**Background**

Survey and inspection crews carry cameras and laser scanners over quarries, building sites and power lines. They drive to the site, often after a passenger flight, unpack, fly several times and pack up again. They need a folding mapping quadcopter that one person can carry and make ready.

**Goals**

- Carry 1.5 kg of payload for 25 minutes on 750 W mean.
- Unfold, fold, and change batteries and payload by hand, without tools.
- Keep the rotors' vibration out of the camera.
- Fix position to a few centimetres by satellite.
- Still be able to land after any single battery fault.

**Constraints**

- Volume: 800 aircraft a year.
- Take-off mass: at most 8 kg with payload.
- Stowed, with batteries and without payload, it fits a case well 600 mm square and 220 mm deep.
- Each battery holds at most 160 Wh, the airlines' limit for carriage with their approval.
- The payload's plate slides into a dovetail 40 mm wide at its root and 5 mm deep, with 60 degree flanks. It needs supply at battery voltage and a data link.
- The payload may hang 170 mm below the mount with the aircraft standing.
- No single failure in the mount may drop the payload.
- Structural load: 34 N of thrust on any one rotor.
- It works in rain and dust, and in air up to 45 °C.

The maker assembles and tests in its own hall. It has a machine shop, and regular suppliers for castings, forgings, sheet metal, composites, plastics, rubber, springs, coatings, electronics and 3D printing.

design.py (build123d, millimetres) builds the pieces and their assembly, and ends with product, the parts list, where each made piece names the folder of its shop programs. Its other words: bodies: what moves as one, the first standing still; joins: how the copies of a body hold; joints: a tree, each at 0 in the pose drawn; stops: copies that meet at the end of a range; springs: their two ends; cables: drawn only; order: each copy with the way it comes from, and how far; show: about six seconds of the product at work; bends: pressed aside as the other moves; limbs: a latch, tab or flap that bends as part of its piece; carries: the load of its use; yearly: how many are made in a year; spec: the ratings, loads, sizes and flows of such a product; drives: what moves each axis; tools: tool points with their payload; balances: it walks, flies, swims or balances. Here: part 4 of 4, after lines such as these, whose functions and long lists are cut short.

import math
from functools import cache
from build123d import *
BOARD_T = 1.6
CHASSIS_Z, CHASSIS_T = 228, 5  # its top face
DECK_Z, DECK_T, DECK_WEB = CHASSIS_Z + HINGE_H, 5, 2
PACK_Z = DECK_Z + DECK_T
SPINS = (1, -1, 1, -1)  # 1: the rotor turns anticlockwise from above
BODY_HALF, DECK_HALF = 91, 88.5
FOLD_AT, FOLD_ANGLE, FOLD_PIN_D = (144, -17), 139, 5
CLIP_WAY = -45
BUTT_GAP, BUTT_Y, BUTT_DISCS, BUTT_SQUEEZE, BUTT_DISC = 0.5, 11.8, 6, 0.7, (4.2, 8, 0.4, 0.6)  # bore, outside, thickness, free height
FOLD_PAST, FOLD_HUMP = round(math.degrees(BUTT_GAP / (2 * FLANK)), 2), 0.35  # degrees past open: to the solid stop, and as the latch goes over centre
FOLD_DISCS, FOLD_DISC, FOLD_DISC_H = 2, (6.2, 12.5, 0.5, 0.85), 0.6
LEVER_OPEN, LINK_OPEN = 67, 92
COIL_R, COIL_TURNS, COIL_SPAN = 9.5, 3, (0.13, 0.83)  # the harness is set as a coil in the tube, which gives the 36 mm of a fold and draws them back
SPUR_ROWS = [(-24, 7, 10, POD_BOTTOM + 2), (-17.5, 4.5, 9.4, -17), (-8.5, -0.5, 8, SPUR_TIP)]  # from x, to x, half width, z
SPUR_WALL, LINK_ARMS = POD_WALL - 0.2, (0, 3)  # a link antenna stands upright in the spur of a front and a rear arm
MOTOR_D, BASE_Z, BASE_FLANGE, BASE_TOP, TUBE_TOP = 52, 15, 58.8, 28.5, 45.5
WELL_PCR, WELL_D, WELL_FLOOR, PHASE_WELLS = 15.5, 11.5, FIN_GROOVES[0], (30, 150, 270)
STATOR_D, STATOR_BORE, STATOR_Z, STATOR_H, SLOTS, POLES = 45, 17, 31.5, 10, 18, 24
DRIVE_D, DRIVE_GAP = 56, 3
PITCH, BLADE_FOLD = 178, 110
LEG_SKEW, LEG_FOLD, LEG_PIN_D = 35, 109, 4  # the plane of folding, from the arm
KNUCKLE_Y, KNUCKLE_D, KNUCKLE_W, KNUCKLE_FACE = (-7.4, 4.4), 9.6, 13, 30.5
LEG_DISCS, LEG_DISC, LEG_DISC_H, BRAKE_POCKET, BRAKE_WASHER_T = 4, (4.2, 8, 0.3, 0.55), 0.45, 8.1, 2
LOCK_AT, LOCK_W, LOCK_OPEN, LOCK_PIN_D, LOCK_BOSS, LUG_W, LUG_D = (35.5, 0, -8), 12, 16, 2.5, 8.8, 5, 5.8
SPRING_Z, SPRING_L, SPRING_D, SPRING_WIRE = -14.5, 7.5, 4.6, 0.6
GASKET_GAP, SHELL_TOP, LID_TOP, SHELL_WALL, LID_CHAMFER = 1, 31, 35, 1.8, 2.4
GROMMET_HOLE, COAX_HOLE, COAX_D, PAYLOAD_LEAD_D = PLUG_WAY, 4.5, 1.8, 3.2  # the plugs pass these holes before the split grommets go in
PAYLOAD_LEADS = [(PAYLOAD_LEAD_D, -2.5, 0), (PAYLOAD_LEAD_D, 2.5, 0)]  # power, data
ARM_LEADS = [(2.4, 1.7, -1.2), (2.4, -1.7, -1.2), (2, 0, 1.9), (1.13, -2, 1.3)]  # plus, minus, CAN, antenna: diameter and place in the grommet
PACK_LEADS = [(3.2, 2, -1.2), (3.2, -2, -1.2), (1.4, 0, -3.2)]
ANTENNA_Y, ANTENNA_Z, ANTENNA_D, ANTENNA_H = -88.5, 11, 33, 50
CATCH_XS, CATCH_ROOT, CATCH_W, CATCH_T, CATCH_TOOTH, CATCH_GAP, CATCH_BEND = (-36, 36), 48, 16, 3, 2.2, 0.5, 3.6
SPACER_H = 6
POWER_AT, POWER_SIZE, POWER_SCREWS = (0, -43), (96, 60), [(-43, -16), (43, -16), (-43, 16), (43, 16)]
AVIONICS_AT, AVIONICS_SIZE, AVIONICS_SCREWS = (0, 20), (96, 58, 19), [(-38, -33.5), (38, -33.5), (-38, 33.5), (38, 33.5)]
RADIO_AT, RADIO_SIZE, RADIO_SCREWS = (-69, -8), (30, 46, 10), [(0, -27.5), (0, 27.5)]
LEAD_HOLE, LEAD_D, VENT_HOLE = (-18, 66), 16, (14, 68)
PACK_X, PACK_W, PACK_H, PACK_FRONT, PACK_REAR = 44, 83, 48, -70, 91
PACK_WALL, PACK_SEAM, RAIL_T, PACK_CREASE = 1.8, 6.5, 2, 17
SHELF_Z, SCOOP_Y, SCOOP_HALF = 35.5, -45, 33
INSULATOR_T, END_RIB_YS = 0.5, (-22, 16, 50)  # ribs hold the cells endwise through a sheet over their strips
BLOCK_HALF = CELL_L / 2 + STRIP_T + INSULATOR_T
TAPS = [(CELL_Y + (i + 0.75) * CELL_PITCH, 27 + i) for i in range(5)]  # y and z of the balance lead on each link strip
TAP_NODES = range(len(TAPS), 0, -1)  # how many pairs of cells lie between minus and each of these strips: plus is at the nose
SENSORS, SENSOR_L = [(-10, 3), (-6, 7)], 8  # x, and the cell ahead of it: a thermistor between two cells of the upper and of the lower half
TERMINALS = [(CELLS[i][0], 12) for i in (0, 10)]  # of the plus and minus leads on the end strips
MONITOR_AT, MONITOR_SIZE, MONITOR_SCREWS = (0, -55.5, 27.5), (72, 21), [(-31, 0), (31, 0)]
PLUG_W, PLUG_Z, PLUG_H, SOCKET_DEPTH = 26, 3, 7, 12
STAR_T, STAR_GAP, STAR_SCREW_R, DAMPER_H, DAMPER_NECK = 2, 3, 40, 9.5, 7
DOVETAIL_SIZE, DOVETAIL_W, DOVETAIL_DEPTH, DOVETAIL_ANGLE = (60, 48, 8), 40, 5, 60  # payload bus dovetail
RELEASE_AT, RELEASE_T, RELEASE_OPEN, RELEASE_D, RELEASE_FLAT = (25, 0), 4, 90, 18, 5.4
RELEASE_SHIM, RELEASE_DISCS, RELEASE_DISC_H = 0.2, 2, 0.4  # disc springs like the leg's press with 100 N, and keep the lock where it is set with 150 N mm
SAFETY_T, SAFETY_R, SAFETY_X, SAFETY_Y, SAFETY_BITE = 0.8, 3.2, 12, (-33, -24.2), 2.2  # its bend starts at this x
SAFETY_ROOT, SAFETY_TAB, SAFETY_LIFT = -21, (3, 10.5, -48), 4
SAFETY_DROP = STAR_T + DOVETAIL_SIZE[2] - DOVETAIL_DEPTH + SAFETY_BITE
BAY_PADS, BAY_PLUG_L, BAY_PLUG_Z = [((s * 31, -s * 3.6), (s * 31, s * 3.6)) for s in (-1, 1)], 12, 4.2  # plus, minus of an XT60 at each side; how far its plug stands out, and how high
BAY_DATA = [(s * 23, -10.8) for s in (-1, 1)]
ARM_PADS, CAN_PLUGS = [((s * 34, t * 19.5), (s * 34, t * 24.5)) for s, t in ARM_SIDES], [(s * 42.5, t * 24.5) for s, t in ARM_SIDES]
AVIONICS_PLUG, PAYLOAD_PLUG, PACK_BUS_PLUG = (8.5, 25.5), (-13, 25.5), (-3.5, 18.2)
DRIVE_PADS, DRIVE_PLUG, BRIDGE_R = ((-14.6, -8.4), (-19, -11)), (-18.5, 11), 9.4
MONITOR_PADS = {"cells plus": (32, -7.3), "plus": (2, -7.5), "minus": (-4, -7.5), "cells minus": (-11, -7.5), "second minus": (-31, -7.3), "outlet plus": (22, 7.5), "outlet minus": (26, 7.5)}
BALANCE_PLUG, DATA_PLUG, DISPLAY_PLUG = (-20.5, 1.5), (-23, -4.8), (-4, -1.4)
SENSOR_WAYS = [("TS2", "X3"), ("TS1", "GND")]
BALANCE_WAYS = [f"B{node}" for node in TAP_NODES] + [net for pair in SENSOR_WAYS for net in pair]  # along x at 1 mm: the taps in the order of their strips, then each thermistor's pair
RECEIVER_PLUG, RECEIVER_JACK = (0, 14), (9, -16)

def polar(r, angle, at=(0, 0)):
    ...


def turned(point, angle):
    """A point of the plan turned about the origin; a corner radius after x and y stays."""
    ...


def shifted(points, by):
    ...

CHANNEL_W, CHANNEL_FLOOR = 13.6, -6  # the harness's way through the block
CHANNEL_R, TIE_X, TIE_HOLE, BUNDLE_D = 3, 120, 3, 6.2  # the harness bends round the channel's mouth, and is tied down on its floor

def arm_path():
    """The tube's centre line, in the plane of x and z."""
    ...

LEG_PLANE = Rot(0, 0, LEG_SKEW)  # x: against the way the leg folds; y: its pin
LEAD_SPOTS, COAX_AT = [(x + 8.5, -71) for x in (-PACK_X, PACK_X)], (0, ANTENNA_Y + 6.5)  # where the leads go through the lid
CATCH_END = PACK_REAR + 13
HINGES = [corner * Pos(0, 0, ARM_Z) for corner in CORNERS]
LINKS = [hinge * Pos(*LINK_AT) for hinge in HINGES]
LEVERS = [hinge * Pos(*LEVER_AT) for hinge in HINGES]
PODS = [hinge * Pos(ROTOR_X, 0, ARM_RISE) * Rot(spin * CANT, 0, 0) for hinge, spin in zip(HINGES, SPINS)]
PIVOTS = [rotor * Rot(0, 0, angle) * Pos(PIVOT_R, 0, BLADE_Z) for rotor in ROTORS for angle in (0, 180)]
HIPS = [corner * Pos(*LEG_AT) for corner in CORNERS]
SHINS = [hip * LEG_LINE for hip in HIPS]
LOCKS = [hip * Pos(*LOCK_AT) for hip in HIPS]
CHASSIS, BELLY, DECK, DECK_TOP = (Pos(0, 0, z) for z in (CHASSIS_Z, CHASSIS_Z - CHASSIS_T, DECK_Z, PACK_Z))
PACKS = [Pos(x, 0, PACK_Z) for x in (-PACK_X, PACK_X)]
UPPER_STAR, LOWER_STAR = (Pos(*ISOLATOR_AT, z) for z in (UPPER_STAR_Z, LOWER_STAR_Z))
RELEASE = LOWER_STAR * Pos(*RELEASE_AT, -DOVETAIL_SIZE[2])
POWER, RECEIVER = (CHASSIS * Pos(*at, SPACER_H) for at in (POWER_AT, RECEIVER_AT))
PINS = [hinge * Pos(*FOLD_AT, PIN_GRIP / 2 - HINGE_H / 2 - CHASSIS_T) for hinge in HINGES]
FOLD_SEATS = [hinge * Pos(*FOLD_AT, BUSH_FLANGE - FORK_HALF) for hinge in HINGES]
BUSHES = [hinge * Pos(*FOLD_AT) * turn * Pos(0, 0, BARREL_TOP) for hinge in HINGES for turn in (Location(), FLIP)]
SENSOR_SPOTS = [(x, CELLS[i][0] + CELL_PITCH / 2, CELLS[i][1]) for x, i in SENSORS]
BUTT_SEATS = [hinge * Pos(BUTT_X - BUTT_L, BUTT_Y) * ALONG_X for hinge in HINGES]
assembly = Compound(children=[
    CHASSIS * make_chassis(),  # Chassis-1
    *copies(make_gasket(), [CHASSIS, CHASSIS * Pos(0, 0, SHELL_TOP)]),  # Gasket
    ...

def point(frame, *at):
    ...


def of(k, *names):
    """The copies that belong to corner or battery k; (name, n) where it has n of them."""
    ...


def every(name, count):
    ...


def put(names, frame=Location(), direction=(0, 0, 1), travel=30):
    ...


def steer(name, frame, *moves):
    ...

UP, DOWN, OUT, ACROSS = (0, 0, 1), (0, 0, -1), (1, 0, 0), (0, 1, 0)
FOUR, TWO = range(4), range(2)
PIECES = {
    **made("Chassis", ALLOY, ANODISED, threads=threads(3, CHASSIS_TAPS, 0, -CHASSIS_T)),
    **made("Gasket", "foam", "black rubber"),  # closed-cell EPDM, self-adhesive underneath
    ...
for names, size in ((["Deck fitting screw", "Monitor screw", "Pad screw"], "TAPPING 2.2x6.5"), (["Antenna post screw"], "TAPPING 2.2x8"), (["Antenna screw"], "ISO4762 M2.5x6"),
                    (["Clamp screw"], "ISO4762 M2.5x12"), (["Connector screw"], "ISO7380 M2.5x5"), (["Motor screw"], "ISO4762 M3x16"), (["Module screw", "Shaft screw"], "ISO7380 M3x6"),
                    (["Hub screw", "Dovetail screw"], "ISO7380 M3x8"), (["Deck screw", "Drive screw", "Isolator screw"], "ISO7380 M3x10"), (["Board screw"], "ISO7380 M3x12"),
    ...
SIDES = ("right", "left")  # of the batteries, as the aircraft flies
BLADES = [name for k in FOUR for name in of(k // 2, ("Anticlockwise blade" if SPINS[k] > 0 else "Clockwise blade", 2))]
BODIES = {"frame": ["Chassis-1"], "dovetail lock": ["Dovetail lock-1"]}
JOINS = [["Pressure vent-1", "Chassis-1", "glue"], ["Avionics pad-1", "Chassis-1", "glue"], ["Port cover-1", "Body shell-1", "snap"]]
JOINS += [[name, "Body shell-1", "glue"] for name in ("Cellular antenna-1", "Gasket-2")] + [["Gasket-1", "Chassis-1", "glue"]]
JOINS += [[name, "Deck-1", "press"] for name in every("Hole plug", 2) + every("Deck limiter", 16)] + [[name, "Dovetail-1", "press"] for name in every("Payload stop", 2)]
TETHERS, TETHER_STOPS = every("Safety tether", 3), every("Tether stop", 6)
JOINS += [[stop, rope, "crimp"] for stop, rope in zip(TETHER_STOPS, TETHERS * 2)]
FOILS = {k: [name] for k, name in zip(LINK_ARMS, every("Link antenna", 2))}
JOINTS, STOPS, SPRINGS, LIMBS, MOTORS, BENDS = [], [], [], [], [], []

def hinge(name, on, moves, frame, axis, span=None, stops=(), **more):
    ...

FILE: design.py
for k in FOUR:
    n = k + 1
    BODIES[f"arm {n}"] = of(k, "Arm socket", ("Hinge bush", 2), ("Fold spring", FOLD_DISCS), "Harness bush", "Arm tube", ("Tube pin", 2), "Harness bung", "Bung tie", "Link pin", "Pod", "Cant pin", ("Clamp insert", 2),
                            ("Clamp screw", 2), "Light dome", "Motor base", "Pod seal", "Preload washer", ("Motor screw", 4), ("Motor limiter", 4), "Drive board", ("Drive spacer", 2), ("Drive screw", 2),
                            ("Drive pad", 3), ("Lead bush", 3), "Stator", "Winding", ("Bearing outer ring", 2)) + FOILS.get(k, [])
    BODIES[f"link {n}"] = of(k, "Latch link")
    BODIES[f"lever {n}"] = of(k, "Latch lever", "Lever pin", "Lever pad", ("Pad screw", 2))
    BODIES[f"rotor {n}"] = of(k, "Motor bell", "Motor shaft", "Flux ring", "Magnet ring", ("Bearing inner ring", 2), "Bearing spacer", ("Shaft shim", 2), "Shaft washer", "Shaft screw", "Lower hub bar",
                              ("Hub screw", 4), "Upper hub bar", ("Blade sleeve", 2), ("Blade washer", 2), ("Blade spring", 2), ("Blade screw", 2), ("Blade nut", 2))
    BODIES[f"leg {n}"] = of(k, "Leg knuckle", ("Leg brake ring", LEG_DISCS), "Leg brake washer", "Leg tube", "Foot", "Lock pin")
    BODIES[f"leg lock {n}"] = of(k, "Leg lock")
    pairs = [("Harness bush", "Arm socket", "press"), ("Arm tube", "Arm socket", "glue"), ("Harness bung", "Arm tube", "press"), ("Link pin", "Arm socket", "press"), ("Lever pin", "Latch lever", "press"), ("Pod", "Arm tube", "clamp"),
             ("Light dome", "Pod", "glue"), ("Stator", "Motor base", "glue"), ("Motor shaft", "Motor bell", "press"), ("Flux ring", "Motor bell", "glue"), ("Magnet ring", "Flux ring", "glue"),
             ("Leg tube", "Leg knuckle", "glue"), ("Foot", "Leg tube", "glue"), ("Leg pin", "Leg bracket", "press"), ("Lock pin", "Leg knuckle", "press"), ("Block dowel", "Hinge block", "press"),
             ("Butt stud", "Hinge block", "press"), ("Cant pin", "Pod", "press"), ("Harness tie", "Hinge block", "tie"), ("Bung tie", "Harness bung", "tie")]
    JOINS += [[*of(k, a, b), how] for a, b, how in pairs] + [[foil, *of(k, "Pod"), "glue"] for foil in FOILS.get(k, [])]
    # the inserts are melted in, and the inner rings are a light fit that the shaft's screw clamps
    for a, count, b in (("Hinge bush", 2, "Arm socket"), ("Tube pin", 2, "Arm socket"), ("Clamp insert", 2, "Pod"), ("Motor limiter", 4, "Pod"), ("Bearing inner ring", 2, "Motor shaft"),
                        ("Bracket limiter", 3, "Leg bracket")):
        JOINS += [[name, *of(k, b), "press"] for name in of(k, (a, count))]
    JOINS.append([of(k, ("Bearing outer ring", 2))[0], *of(k, "Motor base"), "press"])
    BENDS.append([of(k, ("Butt spring", BUTT_DISCS))[-1], *of(k, "Arm socket")])
    JOINS += [[name, *of(k, "Motor base"), "glue"] for name in of(k, ("Drive pad", 3), ("Lead bush", 3))]

    ahead = (k - 1) % 4 + 1
    unlatched = {name: angle for m in (n, ahead) for name, angle in ((f"latch {m}", -LEVER_OPEN), (f"latch link {m}", -60), (f"blade {2 * m - 1}", 90), (f"blade {2 * m}", -90))}
    unlatched.update({f"fold {ahead}": -90, f"rotor {ahead}": -90 * SPINS[ahead - 1]})
    hinge(f"fold {n}", "frame", f"arm {n}", HINGES[k] * Pos(*FOLD_AT), UP, [-FOLD_ANGLE, FOLD_PAST], [of(k, "Arm socket", "Hinge block")] * 2, after=unlatched, holds_by=of(k, "Latch lever", "Hinge block"))
    hinge(f"latch link {n}", f"arm {n}", f"link {n}", LINKS[k], UP, [-LINK_OPEN, 0], [of(k, "Latch link", "Arm socket"), of(k, "Latch link", "Hinge block")], after={f"latch {n}": -LEVER_OPEN}, holds_by="hand")
    hinge(f"latch {n}", f"link {n}", f"lever {n}", LEVERS[k], UP, [-LEVER_OPEN, 0], [of(k, "Lever pad", "Latch link"), of(k, "Latch lever", "Latch link")], after={f"fold {n}": FOLD_HUMP},
          holds_by=of(k, "Latch lever", "Hinge block"))
    hinge(f"rotor {n}", f"arm {n}", f"rotor {n}", PODS[k] * Pos(0, 0, STATOR_Z), (0, 0, SPINS[k]))
    MOTORS.append({"joint": f"rotor {n}", "by": of(k, "Stator", "Magnet ring"), "rated": 0.8, "peak": 1.1, "speed": 21000, "brake": False})
    for i in (2 * k, 2 * k + 1):
        BODIES[f"blade {i + 1}"] = [BLADES[i], *of(i, "Blade bush")]
        JOINS.append([*of(i, "Blade bush"), BLADES[i], "press"])
        hinge(f"blade {i + 1}", f"rotor {n}", f"blade {i + 1}", PIVOTS[i], UP, [-BLADE_FOLD, BLADE_FOLD], [[BLADES[i], *of(k, "Lower hub bar")]] * 2, holds_by=[*of(i, "Blade spring"), BLADES[i]])
    # each foot ends beyond the next leg's hinge, so that leg is swung most of the way first
    unlocked = {f"leg lock {n}": LOCK_OPEN, f"leg lock {ahead}": LOCK_OPEN, f"leg {ahead}": 92}
    hinge(f"leg {n}", "frame", f"leg {n}", HIPS[k] * LEG_PLANE, ACROSS, [0, LEG_FOLD], [of(k, "Leg knuckle", "Leg bracket")] * 2, after=unlocked, holds_by=of(k, "Leg brake washer", "Leg bracket"), lifted=True)
    hinge(f"leg lock {n}", f"leg {n}", f"leg lock {n}", LOCKS[k], ACROSS, [0, LOCK_OPEN], [of(k, "Leg lock", "Leg knuckle"), of(k, "Leg lock", "Leg tube")])
    SPRINGS.append({"copy": f"Lock spring-{n}", "from": [f"leg {n}", point(HIPS[k], KNUCKLE_FACE, 0, SPRING_Z)], "to": [f"leg lock {n}", point(HIPS[k], KNUCKLE_FACE + SPRING_L, 0, SPRING_Z)]})

hinge("dovetail lock", "frame", "dovetail lock", RELEASE, DOWN, [0, RELEASE_OPEN], [["Dovetail lock-1", "Dovetail-1"]] * 2, holds_by=["Lock brake ring-1", "Dovetail lock-1"])
LIMBS.append({"name": "safety catch", "of": "Safety catch-1", "box": [[SAFETY_ROOT, SAFETY_TAB[2] - 1, -SAFETY_DROP - 1], [SAFETY_X + SAFETY_R + SAFETY_T + 1, SAFETY_Y[1] + 0.5, SAFETY_T + 1]],
              "at": point(LOWER_STAR, SAFETY_ROOT, SAFETY_Y[1], STAR_T), "axis": [0, -1, 0], "range": [0, SAFETY_LIFT]})

STRIP_CELLS = {"Link strip": [range(2 * i, 2 * i + 4) for i in range(5)], "End strip": [(0, 1), (10, 11)]}
for k, x in enumerate(CATCH_XS):
    name, cells = f"{SIDES[k]} battery", of(k, ("Cell", 12))
    BODIES[name] = of(k, "Battery base", "Battery shell", ("Cell", 12), ("Link strip", 5), ("End strip", 2), ("Cell insulator", 2), "Monitor board", ("Monitor screw", 2), "Display", "Battery button",
                      "Battery socket", "USB outlet", "Heat spreader", "Monitor pad", ("Cell sensor", 2))
    JOINS += [[*of(k, "Battery shell", "Battery base"), "weld"], *([*of(k, part, "Battery shell"), "glue"] for part in ("Display", "Battery socket", "USB outlet", "Heat spreader"))]
    JOINS += [[*of(k, "Monitor pad", "Monitor board"), "glue"], *([sensor, cells[i], "glue"] for sensor, (_, i) in zip(of(k, ("Cell sensor", 2)), SENSORS))]
    JOINS += [[cell, *of(k, "Battery shell" if i % 2 else "Battery base"), "glue"] for i, cell in enumerate(cells)]
    JOINS += [[sheet, strip, "glue"] for sheet, strip in zip(of(k, ("Cell insulator", 2)), of(k, ("Link strip", 5))[1:])]
    for strip, groups in STRIP_CELLS.items():
        JOINS += [[copy, cells[i], "weld"] for copy, group in zip(of(k, (strip, len(groups))), groups) for i in group]
    LIMBS.append({"name": f"{SIDES[k]} catch", "of": "Deck-1", "box": [[x - CATCH_W / 2 - 0.5, CATCH_ROOT + 0.2, 0], [x + CATCH_W / 2 + 0.5, CATCH_END + 1, DECK_T + CATCH_TOOTH + 1]],
                  "at": [x, CATCH_ROOT, PACK_Z - CATCH_T / 2], "axis": [-1, 0, 0], "range": [0, CATCH_BEND]})
    JOINTS.append({"name": name, "type": "slide", "on": "frame", "moves": name, "at": point(PACKS[k], 0, 0, 0), "axis": [0, 1, 0], "range": [0, 120], "comes_out": True, "after": {f"{SIDES[k]} catch": CATCH_BEND}})
    STOPS.append({"joint": name, "at": 0, "between": of(k, "Battery plug", "Battery socket")})


def motor_steps(k):
    pod, shims, rings = PODS[k], of(k, ("Shaft shim", 2)), list(zip(of(k, ("Bearing outer ring", 2)), of(k, ("Bearing inner ring", 2))))
    bell = [{"put": of(k, "Motor bell")}, put(of(k, "Motor shaft"), pod, UP, 42), put(of(k, "Flux ring"), pod, DOWN), put(of(k, "Magnet ring"), pod, DOWN), put(shims[0], pod, DOWN, 35)]
    return [{"put": of(k, "Motor base")}, put(list(rings[0]), pod, DOWN, 10), put(of(k, "Bearing spacer"), pod, UP, 28), put(of(k, "Preload washer"), pod, UP, 10),
            put(list(rings[1]), pod, UP, 10), put(of(k, "Stator", "Winding"), pod, UP, 20), put(of(k, "Pod seal"), pod, DOWN, 6),
            {"group": f"bell {k + 1}", "steps": bell}, put(f"@bell {k + 1}", pod, UP, 35), put(shims[1], pod, DOWN, 12),
            *[put(of(k, part), pod, DOWN, 15) for part in ("Shaft washer", "Shaft screw", ("Lead bush", 3), ("Drive pad", 3), ("Drive spacer", 2), "Drive board", ("Drive screw", 2))]]


def arm_steps(k):
    """The fold springs go on the lower bush before it is pressed home. The harness is soldered to the drive, and tied in the bung, before the pod goes on."""
    pod, root, (upper, lower) = PODS[k], HINGES[k], of(k, ("Hinge bush", 2))
    inside = [{"put": of(k, "Pod")}, put(of(k, ("Clamp insert", 2)), pod, DOWN, 15), put(of(k, ("Motor limiter", 4)), pod, UP, 12), put(of(k, "Light dome"), pod, DOWN, 10),
              *[steer(foil, pod, (-5, 0, 0), (0, 0, 55)) for foil in FOILS.get(k, [])],
              {"group": f"motor {k + 1}", "steps": motor_steps(k)}, put(f"@motor {k + 1}", pod, UP, 15), put(of(k, ("Motor screw", 4)), pod, DOWN, 35)]
    brake = [{"put": [lower]}, *[put(disc, root, UP, 10) for disc in of(k, ("Fold spring", FOLD_DISCS))]]
    return [{"put": of(k, "Arm socket")}, put(upper, root, UP, 12), {"group": f"fold brake {k + 1}", "steps": brake}, put(f"@fold brake {k + 1}", root, DOWN, 14),
            put(of(k, "Harness bush"), root, OUT, 48), put(of(k, "Arm tube"), root, OUT, 36), *[put(pin, root, out, 8) for pin, out in zip(of(k, ("Tube pin", 2)), (UP, DOWN))],
            {"group": f"bung {k + 1}", "steps": [{"put": of(k, "Harness bung")}, {"put": of(k, "Bung tie"), "in_place": "tied"}]}, put(f"@bung {k + 1}", root, OUT, 16),
            {"group": f"pod {k + 1}", "steps": inside}, put(f"@pod {k + 1}", root, OUT, 52), put(of(k, "Cant pin"), pod, DOWN, 8), put(of(k, ("Clamp screw", 2)), pod, UP, 25)]


def corner_steps(k):
    """Arm and latch go on the open body. The arm's plugs pass the bare hole in the wall, and the split grommet follows."""
    root = HINGES[k]
    lever = [{"put": of(k, "Latch lever")}, put(of(k, "Lever pad"), root, ACROSS, 6), put(of(k, ("Pad screw", 2)), root, ACROSS, 10)]
    return [*[put(disc, root, OUT, 10) for disc in of(k, ("Butt spring", BUTT_DISCS))], put(of(k, "Butt stud"), root, OUT, 12), {"group": f"arm {k + 1}", "steps": arm_steps(k)}, put(f"@arm {k + 1}", root, OUT, 25),
            {"group": f"pin {k + 1}", "steps": [{"put": of(k, "Hinge pin")}, clip_step(k, 0)]}, put(f"@pin {k + 1}", root, UP, 50), clip_step(k, 1), put(of(k, "Arm grommet"), root, (-1, 0, 0), 8),
            {"group": f"lever {k + 1}", "steps": lever}, steer(f"@lever {k + 1}", root, (-2, 0, 0), (-1.8, 1.5, 0), (0, 25, 0)), put(of(k, "Latch link"), root, ACROSS, 20), put(of(k, "Link pin", "Lever pin"), root, UP, 40)]


def clip_step(k, lower):
    return put(of(k, ("Pin clip", 2))[lower], HINGES[k], (*polar(1, CLIP_WAY), 0), 14)


def propeller_steps(k):
    pod = PODS[k]
    return [*[put(of(k, part), pod, UP, 20) for part in ("Lower hub bar", ("Hub screw", 4), ("Blade sleeve", 2), ("Blade washer", 2))],
            *[step for i in (2 * k, 2 * k + 1) for step in ({"group": f"blade {i + 1}", "steps": [{"put": [BLADES[i]]}, put(of(i, "Blade bush"), pod, UP, 10)]}, put(f"@blade {i + 1}", pod, UP, 20))],
            *[put(of(k, part), pod, UP, 22) for part in (("Blade spring", 2), "Upper hub bar", ("Blade screw", 2))],
            *[steer(f"Blade nut-{i + 1}", PIVOTS[i], (0, 0, -6.5), (300, 0, -60)) for i in (2 * k, 2 * k + 1)]]


def leg_steps(k):
    hip = HIPS[k]
    knuckle = [{"put": of(k, "Leg knuckle")}, *[put(ring, hip * LEG_PLANE, ACROSS, 6) for ring in of(k, ("Leg brake ring", LEG_DISCS), "Leg brake washer")]]
    return [{"put": of(k, "Leg bracket")}, put(of(k, ("Bracket limiter", 3)), hip, UP, 6), {"group": f"knuckle {k + 1}", "steps": knuckle}, put(f"@knuckle {k + 1}", hip, DOWN, 20), put(of(k, "Leg pin"), hip * LEG_PLANE, (0, -1, 0), 32),
            put(of(k, "Lock spring"), hip, OUT, 12), put(of(k, "Leg lock"), hip, OUT, 15), put(of(k, "Lock pin"), hip, ACROSS, 25),
            put(of(k, "Leg tube"), SHINS[k], DOWN, 30), put(of(k, "Foot"), SHINS[k], DOWN, 20)]


def battery_steps(k):
    """Cells, board, display, socket and outlet are wired on the bench, and go into the upturned shell together."""
    cells, links, sheets, left = of(k, ("Cell", 12)), of(k, ("Link strip", 5)), of(k, ("Cell insulator", 2)), (-1, 0, 0)
    block = [{"put": [cells[0]]}, put(of(k, ("End strip", 2))[0], direction=left, travel=5), *[put(cell, direction=ACROSS) for cell in cells[1:]],
             put(links[::2], direction=OUT, travel=5), put(links[1::2] + of(k, ("End strip", 2))[1:], direction=left, travel=5), put(sheets[0], direction=left, travel=5), put(sheets[1], direction=OUT, travel=5),
             put(of(k, ("Cell sensor", 2)), travel=10)]
    monitor = [{"put": of(k, "Monitor board")}, put(of(k, "Monitor pad"), direction=DOWN, travel=5), put(of(k, "Heat spreader"), direction=(0, -1, 0), travel=15)]
    return [{"put": of(k, "Battery shell")}, put(of(k, "Battery button"), direction=DOWN, travel=35), {"group": f"cells {k + 1}", "steps": block}, {"group": f"monitor {k + 1}", "steps": monitor},
            put([f"@cells {k + 1}", f"@monitor {k + 1}", *of(k, "Display", "Battery socket", "USB outlet")], direction=DOWN, travel=45),
            put(of(k, ("Monitor screw", 2)), direction=DOWN, travel=35), put(of(k, "Battery base"), direction=DOWN, travel=15)]


def isolator_steps():
    under = ("Payload connector-1", every("Connector screw", 2), every("Payload stop", 2), "Lock shim-1", "Dovetail lock-1", *every("Lock brake ring", RELEASE_DISCS), "Lock screw-1")
    return [{"put": ["Dovetail-1"]}, *[put(name, direction=DOWN, travel=12) for name in under], put("Lower isolator plate-1", travel=10), put("Safety catch-1", travel=12),
            put(every("Dovetail screw", 4), travel=12), {"group": "upper isolator", "steps": [{"put": ["Upper isolator plate-1"]}, put(every("Damper", 6), travel=35)]}, put("@upper isolator", travel=25),
            *[step for rope, stop in zip(TETHERS, TETHER_STOPS) for step in ({"group": rope, "steps": [{"put": [rope]}, put(stop, travel=5)]}, put(f"@{rope}", travel=25))],
            put(TETHER_STOPS[3:], direction=DOWN, travel=5)]


def top_steps():
    """The battery plugs' leads are threaded through deck and lid, and then get their XT60s. Their loops let the top stand 100 mm off the body while these are plugged in."""
    lid = [{"put": ["Body lid-1"]}, put(every("Battery grommet", 2) + ["Antenna grommet-1"], direction=DOWN, travel=8)]
    return [{"put": ["Deck-1"]}, put(every("Deck limiter", 16), travel=8), put(every("Battery plug", 2)), put(FITTING_SCREWS[:4]), put("Hole plug-1", direction=OUT, travel=6),
            put("Hole plug-2", direction=(-1, 0, 0), travel=6), {"group": "lid", "steps": lid}, put("@lid", direction=DOWN, travel=15)]


FITTING_SCREWS = every("Deck fitting screw", 6)
ORDER = [
    {"put": ["Chassis-1"]}, put(["Pressure vent-1", "Avionics pad-1"], travel=10), put(["Avionics module-1", "Radio-1"], travel=10), put(every("Module screw", 6)),
    put(every("Board spacer", 6)), put(["Power board-1", "Receiver board-1"]), put(every("Board screw", 6)), put("Gasket-1"),
    {"group": "shell", "steps": [{"put": ["Body shell-1"]}, put("Port cover-1", direction=(0, -1, 0), travel=6), put("Cellular antenna-1", direction=(0, -1, 0), travel=5)]},
    put("@shell", travel=40), put(every("Corner post", 4), travel=40), put("Lanyard eye-1", direction=DOWN, travel=10), put(every("Post screw", 4), direction=DOWN, travel=20), put(every("Hinge block", 4), travel=40), put(every("Block dowel", 4), direction=DOWN, travel=16),
    *[step for k in FOUR for step in ({"group": f"leg {k + 1}", "steps": leg_steps(k)}, put(f"@leg {k + 1}", direction=DOWN, travel=10), put(of(k, ("Bracket screw", 3)), direction=DOWN, travel=22))],
    *[step for k in FOUR for step in corner_steps(k)], {"put": every("Harness tie", 4), "in_place": "tied"},  # the ties are threaded loose through the blocks before these go on
    # the payload's leads are plugged in while the body is open
    put(every("Isolator spacer", 3), direction=DOWN, travel=8), {"group": "isolator", "steps": isolator_steps()}, put("@isolator", direction=DOWN, travel=10),
    put(every("Isolator screw", 3), direction=DOWN, travel=30), put("Payload grommet-1", travel=10),
    put("Gasket-2"), {"group": "top", "steps": top_steps()}, put("@top"), put(every("Deck screw", 16), travel=15), put("Socket hood-1"), put(FITTING_SCREWS[4:]),
    put("Antenna post-1", travel=45), put(every("Antenna post screw", 2)), put("Positioning antenna-1"), put(every("Antenna screw", 2), direction=DOWN, travel=70),
    *[step for k in FOUR for step in propeller_steps(k)],
    *[step for k in TWO for step in ({"group": f"battery {k + 1}", "steps": battery_steps(k)}, put(f"@battery {k + 1}", direction=ACROSS, travel=190))],
]


def cable(d, colour, *stretches):
    """Straight runs from corner to corner, bent at 3.3 diameters. Each stretch is a body, a frame, and corners in that frame."""
    corners = [(body, Vector(point(frame, *at))) for body, frame, *spots in stretches for at in spots]
    runs = [(b - a).normalized() for (_, a), (_, b) in zip(corners, corners[1:])]
    through = [(*corners[0], runs[0])]
    for (body, at), a, b in zip(corners[1:], runs, runs[1:]):
        reach = 3.3 * d * math.tan(math.radians(a.get_angle(b)) / 2)
        through += [(body, at - a * reach, a), (body, at + b * reach, b)] if reach > 0.3 else [(body, at, (a + b).normalized())]
    through.append((*corners[-1], runs[-1]))
    return {"d": d, "finish": f"{colour} rubber", "through": [[body, [round(v, 2) for v in at], [round(v, 4) for v in run]] for body, at, run in through]}


def coil_corners(y, z):
    """Corners of a lead that winds along the S-bend, y and z off the bundle's middle."""
    path, (start, stop), count, corners = arm_path(), COIL_SPAN, 6 * COIL_TURNS, []
    for i in range(count + 1):
        t, (across, up) = start + (stop - start) * i / count, polar(COIL_R, 60 * i, (y, z))
        run = path % t
        corners.append(tuple(path @ t + Vector(-run.Z * up, across, run.X * up)))
    return corners


def harness(k, y, z):
    """A lead's way from the body's grommet to the pod. The bundle is tied down in the block and in the bung, and all its slack is in the coil between them."""
    tied, (tight_y, tight_z) = (0.85 * y, CHANNEL_FLOOR + BUNDLE_D / 2 + 0.85 * z), turned((0.85 * y, 0.85 * z), -55)
    return (("frame", HINGES[k], (90, y, z), (106, y, z), (TIE_X - 4, *tied), (TIE_X + 4, *tied), (136, y, z), (145, y, z)),  # a braided sleeve at the hinge is not drawn
            (f"arm {k + 1}", HINGES[k], (154, y, z), (170, y, z), *coil_corners(y, z)), (f"arm {k + 1}", PODS[k], (-55, tight_y, tight_z), (-40, tight_y, tight_z)))


def arm_leads(k):
    """Plus, minus and CAN, from plugs on the power board to the drive; the link antenna's lead; the three phases. The power pair's twist is not drawn."""
    arm, leads = f"arm {k + 1}", []
    ways = (("red", 24.5, 0.2), ("black", 24.5, -2.4), ("grey", 21, 2.7))  # colour, height of the first bend, and place in the pod's wall
    for (d, y, z), (colour, high, y2), start, (px, py) in zip(ARM_LEADS, ways, (*ARM_PADS[k], CAN_PLUGS[k]), (*DRIVE_PADS, DRIVE_PLUG)):
        over_avionics = [(62, 2 * y, 10.3 + z)] if k > 1 else []
        leads.append(cable(d, colour, ("frame", POWER, (*start, BOARD_T), (*start, high)), ("frame", HINGES[k], *over_avionics), *harness(k, y, z),
                           (arm, PODS[k], (-32, y2, 2.2), (-27, y2, 2.2), (px, py, 2.2), (px, py, BASE_Z - DRIVE_GAP - BOARD_T))))
    if k in LINK_ARMS:
        (d, y, z), x, (_, knee, _, feed) = ARM_LEADS[3], RADIO_AT[0] - 9, SPUR_ROWS[1]
        jack, *onward = {0: [(x, -22, 19.3), (x, -50, 19.3)], 3: [(x, 8, 30), (-50, 47, 30)]}[k]
        leads.append(cable(d, "grey", ("frame", CHASSIS, (*jack[:2], RADIO_SIZE[2] + 0.5), jack, *onward), ("frame", HINGES[k], (80, y - 2.5, z + 4)), *harness(k, y, z),
                           (arm, PODS[k], (-32, 0, 4.5), (-22, 0, 4.5), (-10, 0, feed), (knee - SPUR_WALL - 0.4, 0, feed))))
    # the phases are the winding's own enamelled ends, 2.5 mm2
    return leads + [cable(1.8, "black", (arm, PODS[k], (*polar(WELL_PCR, a), BASE_Z - DRIVE_GAP), (*polar(WELL_PCR, a), STATOR_Z - 1.8))) for a in PHASE_WELLS]

def bay_leads(k):
    """From a battery's plug, in a service loop over the power board, to that bay's XT60 and data socket. The leads' own plugs are not drawn."""
    s, (x, y), deck, edge, leads = 2 * k - 1, LEAD_SPOTS[k], PACK_Z - CHASSIS_Z, POWER_SIZE[0] / 2, []
    for (d, dx, dy), colour, (pad_x, pad) in zip(PACK_LEADS, ("red", "black"), BAY_PADS[k]):
        (low, lane), plug = (21, 12) if pad > 0 else (17, 16), (pad + POWER_AT[1], SPACER_H + BOARD_T + BAY_PLUG_Z)
        back, out = plug[0] + 12.5, s * (edge + BAY_PLUG_L + 11)
        leads.append(cable(d, colour, ("frame", CHASSIS, (x + dx, y + dy, deck), (x + dx, y + dy, low), (s * lane, y + dy, low), (s * lane, back, 29), (out, back, 29), (out, *plug), (pad_x, *plug))))
    (d, dx, dy), (px, py) = PACK_LEADS[2], shifted(BAY_DATA, POWER_AT)[k]
    return leads + [cable(d, "grey", ("frame", CHASSIS, (x + dx, y + dy, deck), (x + dx, y + dy, 27), (s * 8, y - 8, 21), (s * 8, py + 11, 21), (s * 52, py + 11, 21), (s * 52, py, 21), (px, py, 21),
                                     (px, py, SPACER_H + BOARD_T)))]


def battery_leads(k):
    """The return is split over both sides at the cells' mean height, so that the battery makes no loop of current over the compass."""
    name, pack, under = f"{SIDES[k]} battery", PACKS[k], MONITOR_AT[2]
    pads = {key: (x, y + MONITOR_AT[1], under) for key, (x, y) in {**MONITOR_PADS, "taps": BALANCE_PLUG, "data": DATA_PLUG, "display": DISPLAY_PLUG}.items()}
    inside = lambda d, colour, *corners: cable(d, colour, (name, pack, *corners))
    below = lambda key, z, dx=0, dy=0: (pads[key][0] + dx, pads[key][1] + dy, z)
    strip, lane, socket_top = BLOCK_HALF - INSULATOR_T, BLOCK_HALF + 1.55, PLUG_Z + PLUG_H
    plus, minus = ((-strip - 1.4, y, z) for y, z in TERMINALS)
    leads = [inside(3, "red", plus, (-lane, -58, 13), (12, -57.5, 13), below("cells plus", 13), pads["cells plus"]),
             inside(3, "black", minus, (-lane, 85, 17), (lane, 85, 17), (lane, 62, 21.5), (lane, -35, 21.5), (lane, -59, 17.5), below("cells minus", 17, dy=5), pads["cells minus"]),
             inside(2.4, "black", minus, (-lane, 45, 21.5), (-lane, -50, 21.5), below("second minus", 18.5, -1), pads["second minus"]),
             inside(3, "red", below("plus", socket_top, 4), pads["plus"]), inside(3, "black", below("minus", socket_top, 3), pads["minus"]),
             inside(1.4, "grey", (-PLUG_W / 2, PACK_FRONT + 9, 7), below("data", 7), pads["data"]),
             inside(1, "orange", below("display", under + BOARD_T), below("display", SHELF_Z - PACK_WALL - 1.5))]
    way_x = lambda net: BALANCE_WAYS.index(net) - len(BALANCE_WAYS) // 2
    for i, ((y, z), node) in enumerate(zip(TAPS, TAP_NODES)):  # a tap from each link strip, to the way of its own node
        s, low, dx, across = (-1) ** i, 23.6 + 0.4 * i, way_x(f"B{node}"), pads["taps"][1] - 0.9 * i
        level_run = [(s * (BLOCK_HALF + 0.5), y - 3, z), (s * (BLOCK_HALF + 0.5), -36, z), (s * (BLOCK_HALF + 0.5), -44, low)]
        leads.append(inside(0.8, "white", (s * (strip + 0.3), y, z), *level_run, (s * (BLOCK_HALF + 0.5), across, low), (s * 30, across, low - 2.6), below("taps", 20.2, dx, -0.9 * i),
                            below("taps", under, dx)))
    for (x, y, z), pair in zip(SENSOR_SPOTS, SENSOR_WAYS):  # over the cells' backs, and under the board
        for lead, dx in zip((x - 0.5, x + 0.5), map(way_x, pair)):
            leads.append(inside(0.5, "yellow", (lead, y, z + 7), (lead, y, 43.5), (lead, -12, 43.5), below("taps", 43.5, dx, 14), below("taps", 36, dx, 11), below("taps", 25.6, dx, 11),
                                below("taps", 24.6, dx, 6), below("taps", 21.2, dx, 3.4), below("taps", 21.2, dx), below("taps", under, dx)))
    for key, colour, z in (("outlet plus", "red", 16.8), ("outlet minus", "black", 15.2)):
        leads.append(inside(1.4, colour, (16, 81, z - 7), (36.7, 81, z - 3.5), (36.7, 60, z), (36.7, -55.3, z), (pads[key][0], -55.3, z), pads[key]))
    return leads


def body_leads():
    top, wall, ay, (rx, ry) = AVIONICS_SIZE[2] + 0.5, BODY_HALF - SHELL_WALL - 0.8, AVIONICS_AT[1], RADIO_AT
    flank, rear = AVIONICS_SIZE[0] / 2, ay + AVIONICS_SIZE[1] / 2
    plug = lambda board, at, high: ("frame", board, (*at, BOARD_T), (*at, high))
    socket_z, (hx, hy), (power, data) = DOVETAIL_DEPTH - DOVETAIL_SIZE[2] - 2.4, LEAD_HOLE, (x for _, x, _ in PAYLOAD_LEADS)
    # the loop under the belly is slack, so that the leads do not bypass the dampers
    loop = lambda x: (("frame", CHASSIS, (hx + x, hy, -31)), ("frame", LOWER_STAR, (x, 78, -9.5), (x, 45, socket_z), (x, 28, socket_z)))
    return [cable(2.8, "black", plug(POWER, AVIONICS_PLUG, 23.5), ("frame", CHASSIS, (14, 4, 29.5), (14, 4, top))),
            cable(1.4, "grey", plug(POWER, PACK_BUS_PLUG, 19), ("frame", CHASSIS, (PACK_BUS_PLUG[0], -3, 26), (PACK_BUS_PLUG[0], -3, top))),
            cable(2.4, "black", ("frame", CHASSIS, (-flank, ay + 15, 12), (rx + 9, ay + 15, 9), (rx + 9, ry + RADIO_SIZE[1] / 2, 6))),
            cable(2.4, "black", plug(RECEIVER, RECEIVER_PLUG, 11), ("frame", CHASSIS, (flank, ay + 4, 16))),
            cable(COAX_D, "black", plug(RECEIVER, RECEIVER_JACK, 15), ("frame", CHASSIS, (22, -17, 25.5), (22, -58, 25.5), (*COAX_AT, 25.5)), ("frame", DECK_TOP, (*COAX_AT, ANTENNA_Z))),
            cable(1.13, "grey", ("frame", CHASSIS, (5, rear, 14), (5, wall, 18))),
            cable(PAYLOAD_LEAD_D, "black", plug(POWER, PAYLOAD_PLUG, 20), ("frame", CHASSIS, (hx + power, hy, 26)), *loop(power)),
            cable(PAYLOAD_LEAD_D, "blue", ("frame", CHASSIS, (hx + data, rear, 12), (hx + data, hy, 12)), *loop(data))]


# Rails:
#   battery   two 6S2P packs in parallel, 21.6 V (25.2 V full), 35 A mean and 80 A peak; each has its monitor board with 60 A fuse,
#             cut-off transistors in the plus lead, shunt and a thermistor on each half of its cells, and feeds its display and its 60 W USB-C outlet.
#             Each bay has an ideal diode and a soft start on the power board: an empty bay is dead, a fresh pack takes over from a used one,
#             and the rail fills at 0.25 V/ms with 1 A. Its converters start at 15 V. The drives brake no harder than the other loads take up
#   12 V      converter on the power board, 1 A: radio, through the avionics module
#   5 V       converter on the power board, 3 A: avionics module, and through it the receiver board and its antenna
#   payload   battery through a 3 A fuse to the dovetail's connector; a second lead brings it Ethernet, USB, a serial line, trigger,
#             capture, time pulse and a CAN bus of its own from the avionics module
# Each motor has three phase leads to the drive board under it (field-oriented from three shunts, no encoder or brake, 18 A from the battery),
# which also lights the dome. The drives take their orders over a CAN bus that serves them alone, and stop when these cease: that is the
# emergency stop. The packs report over a second bus, and the avionics module lowers the drives' limit to keep each pack under 55 A.
CABLES = [lead for k in FOUR for lead in arm_leads(k)] + [lead for k in TWO for lead in battery_leads(k) + bay_leads(k)] + body_leads()


def each(name, value):
    return {f"{name} {k + 1}": value for k in FOUR}


STOWED_BLADES = {f"blade {i + 1}": -90 if i % 2 else 90 for i in range(8)}
product = {
    "name": "Folding mapping quadcopter",
    "yearly": 800,
    "pieces": PIECES,
    "bodies": BODIES,
    "joins": JOINS,
    "joints": JOINTS,
    "stops": STOPS,
    "springs": SPRINGS,
    "limbs": LIMBS,
    "bends": BENDS,
    "drives": MOTORS,
    "tools": [{"on": "Dovetail-1", "at": point(LOWER_STAR, 0, 0, -DOVETAIL_SIZE[2]), "payload_kg": 1.5}],
    "balances": True,
    "cables": CABLES,
    "order": ORDER,
    "show": [{"move": each("rotor", 1440), "seconds": 2.2, "steady": True},
             {"move": {**STOWED_BLADES, **each("fold", FOLD_HUMP)}, "seconds": 0.4},
             {"move": each("latch", -LEVER_OPEN), "seconds": 0.3},
             {"move": {**each("latch link", -60), **each("leg lock", LOCK_OPEN)}, "seconds": 0.3},
             {"move": {**each("fold", -FOLD_ANGLE), **each("leg", LEG_FOLD)}, "seconds": 1.3},
             {"move": {**each("fold", FOLD_HUMP), **each("leg", 0)}, "seconds": 1.1},
             {"move": {**each("latch link", 0), **each("leg lock", 0)}, "seconds": 0.3},
             {"move": each("latch", 0), "seconds": 0.3},
             {"move": {**dict.fromkeys(STOWED_BLADES, 0), **each("fold", 0)}, "seconds": 0.4}],
    "carries": [{"on": ["Dovetail-1"], "newtons": 15}],
    "spec": {"grams": 5165, "volts": 21.6, "watts": 750, "run_hours": 0.42,
             "loads": [{"on": "Motor base-1", "newtons": 34, "way": [0, 0, 1]}]},  # half the take-off weight on one rotor
}
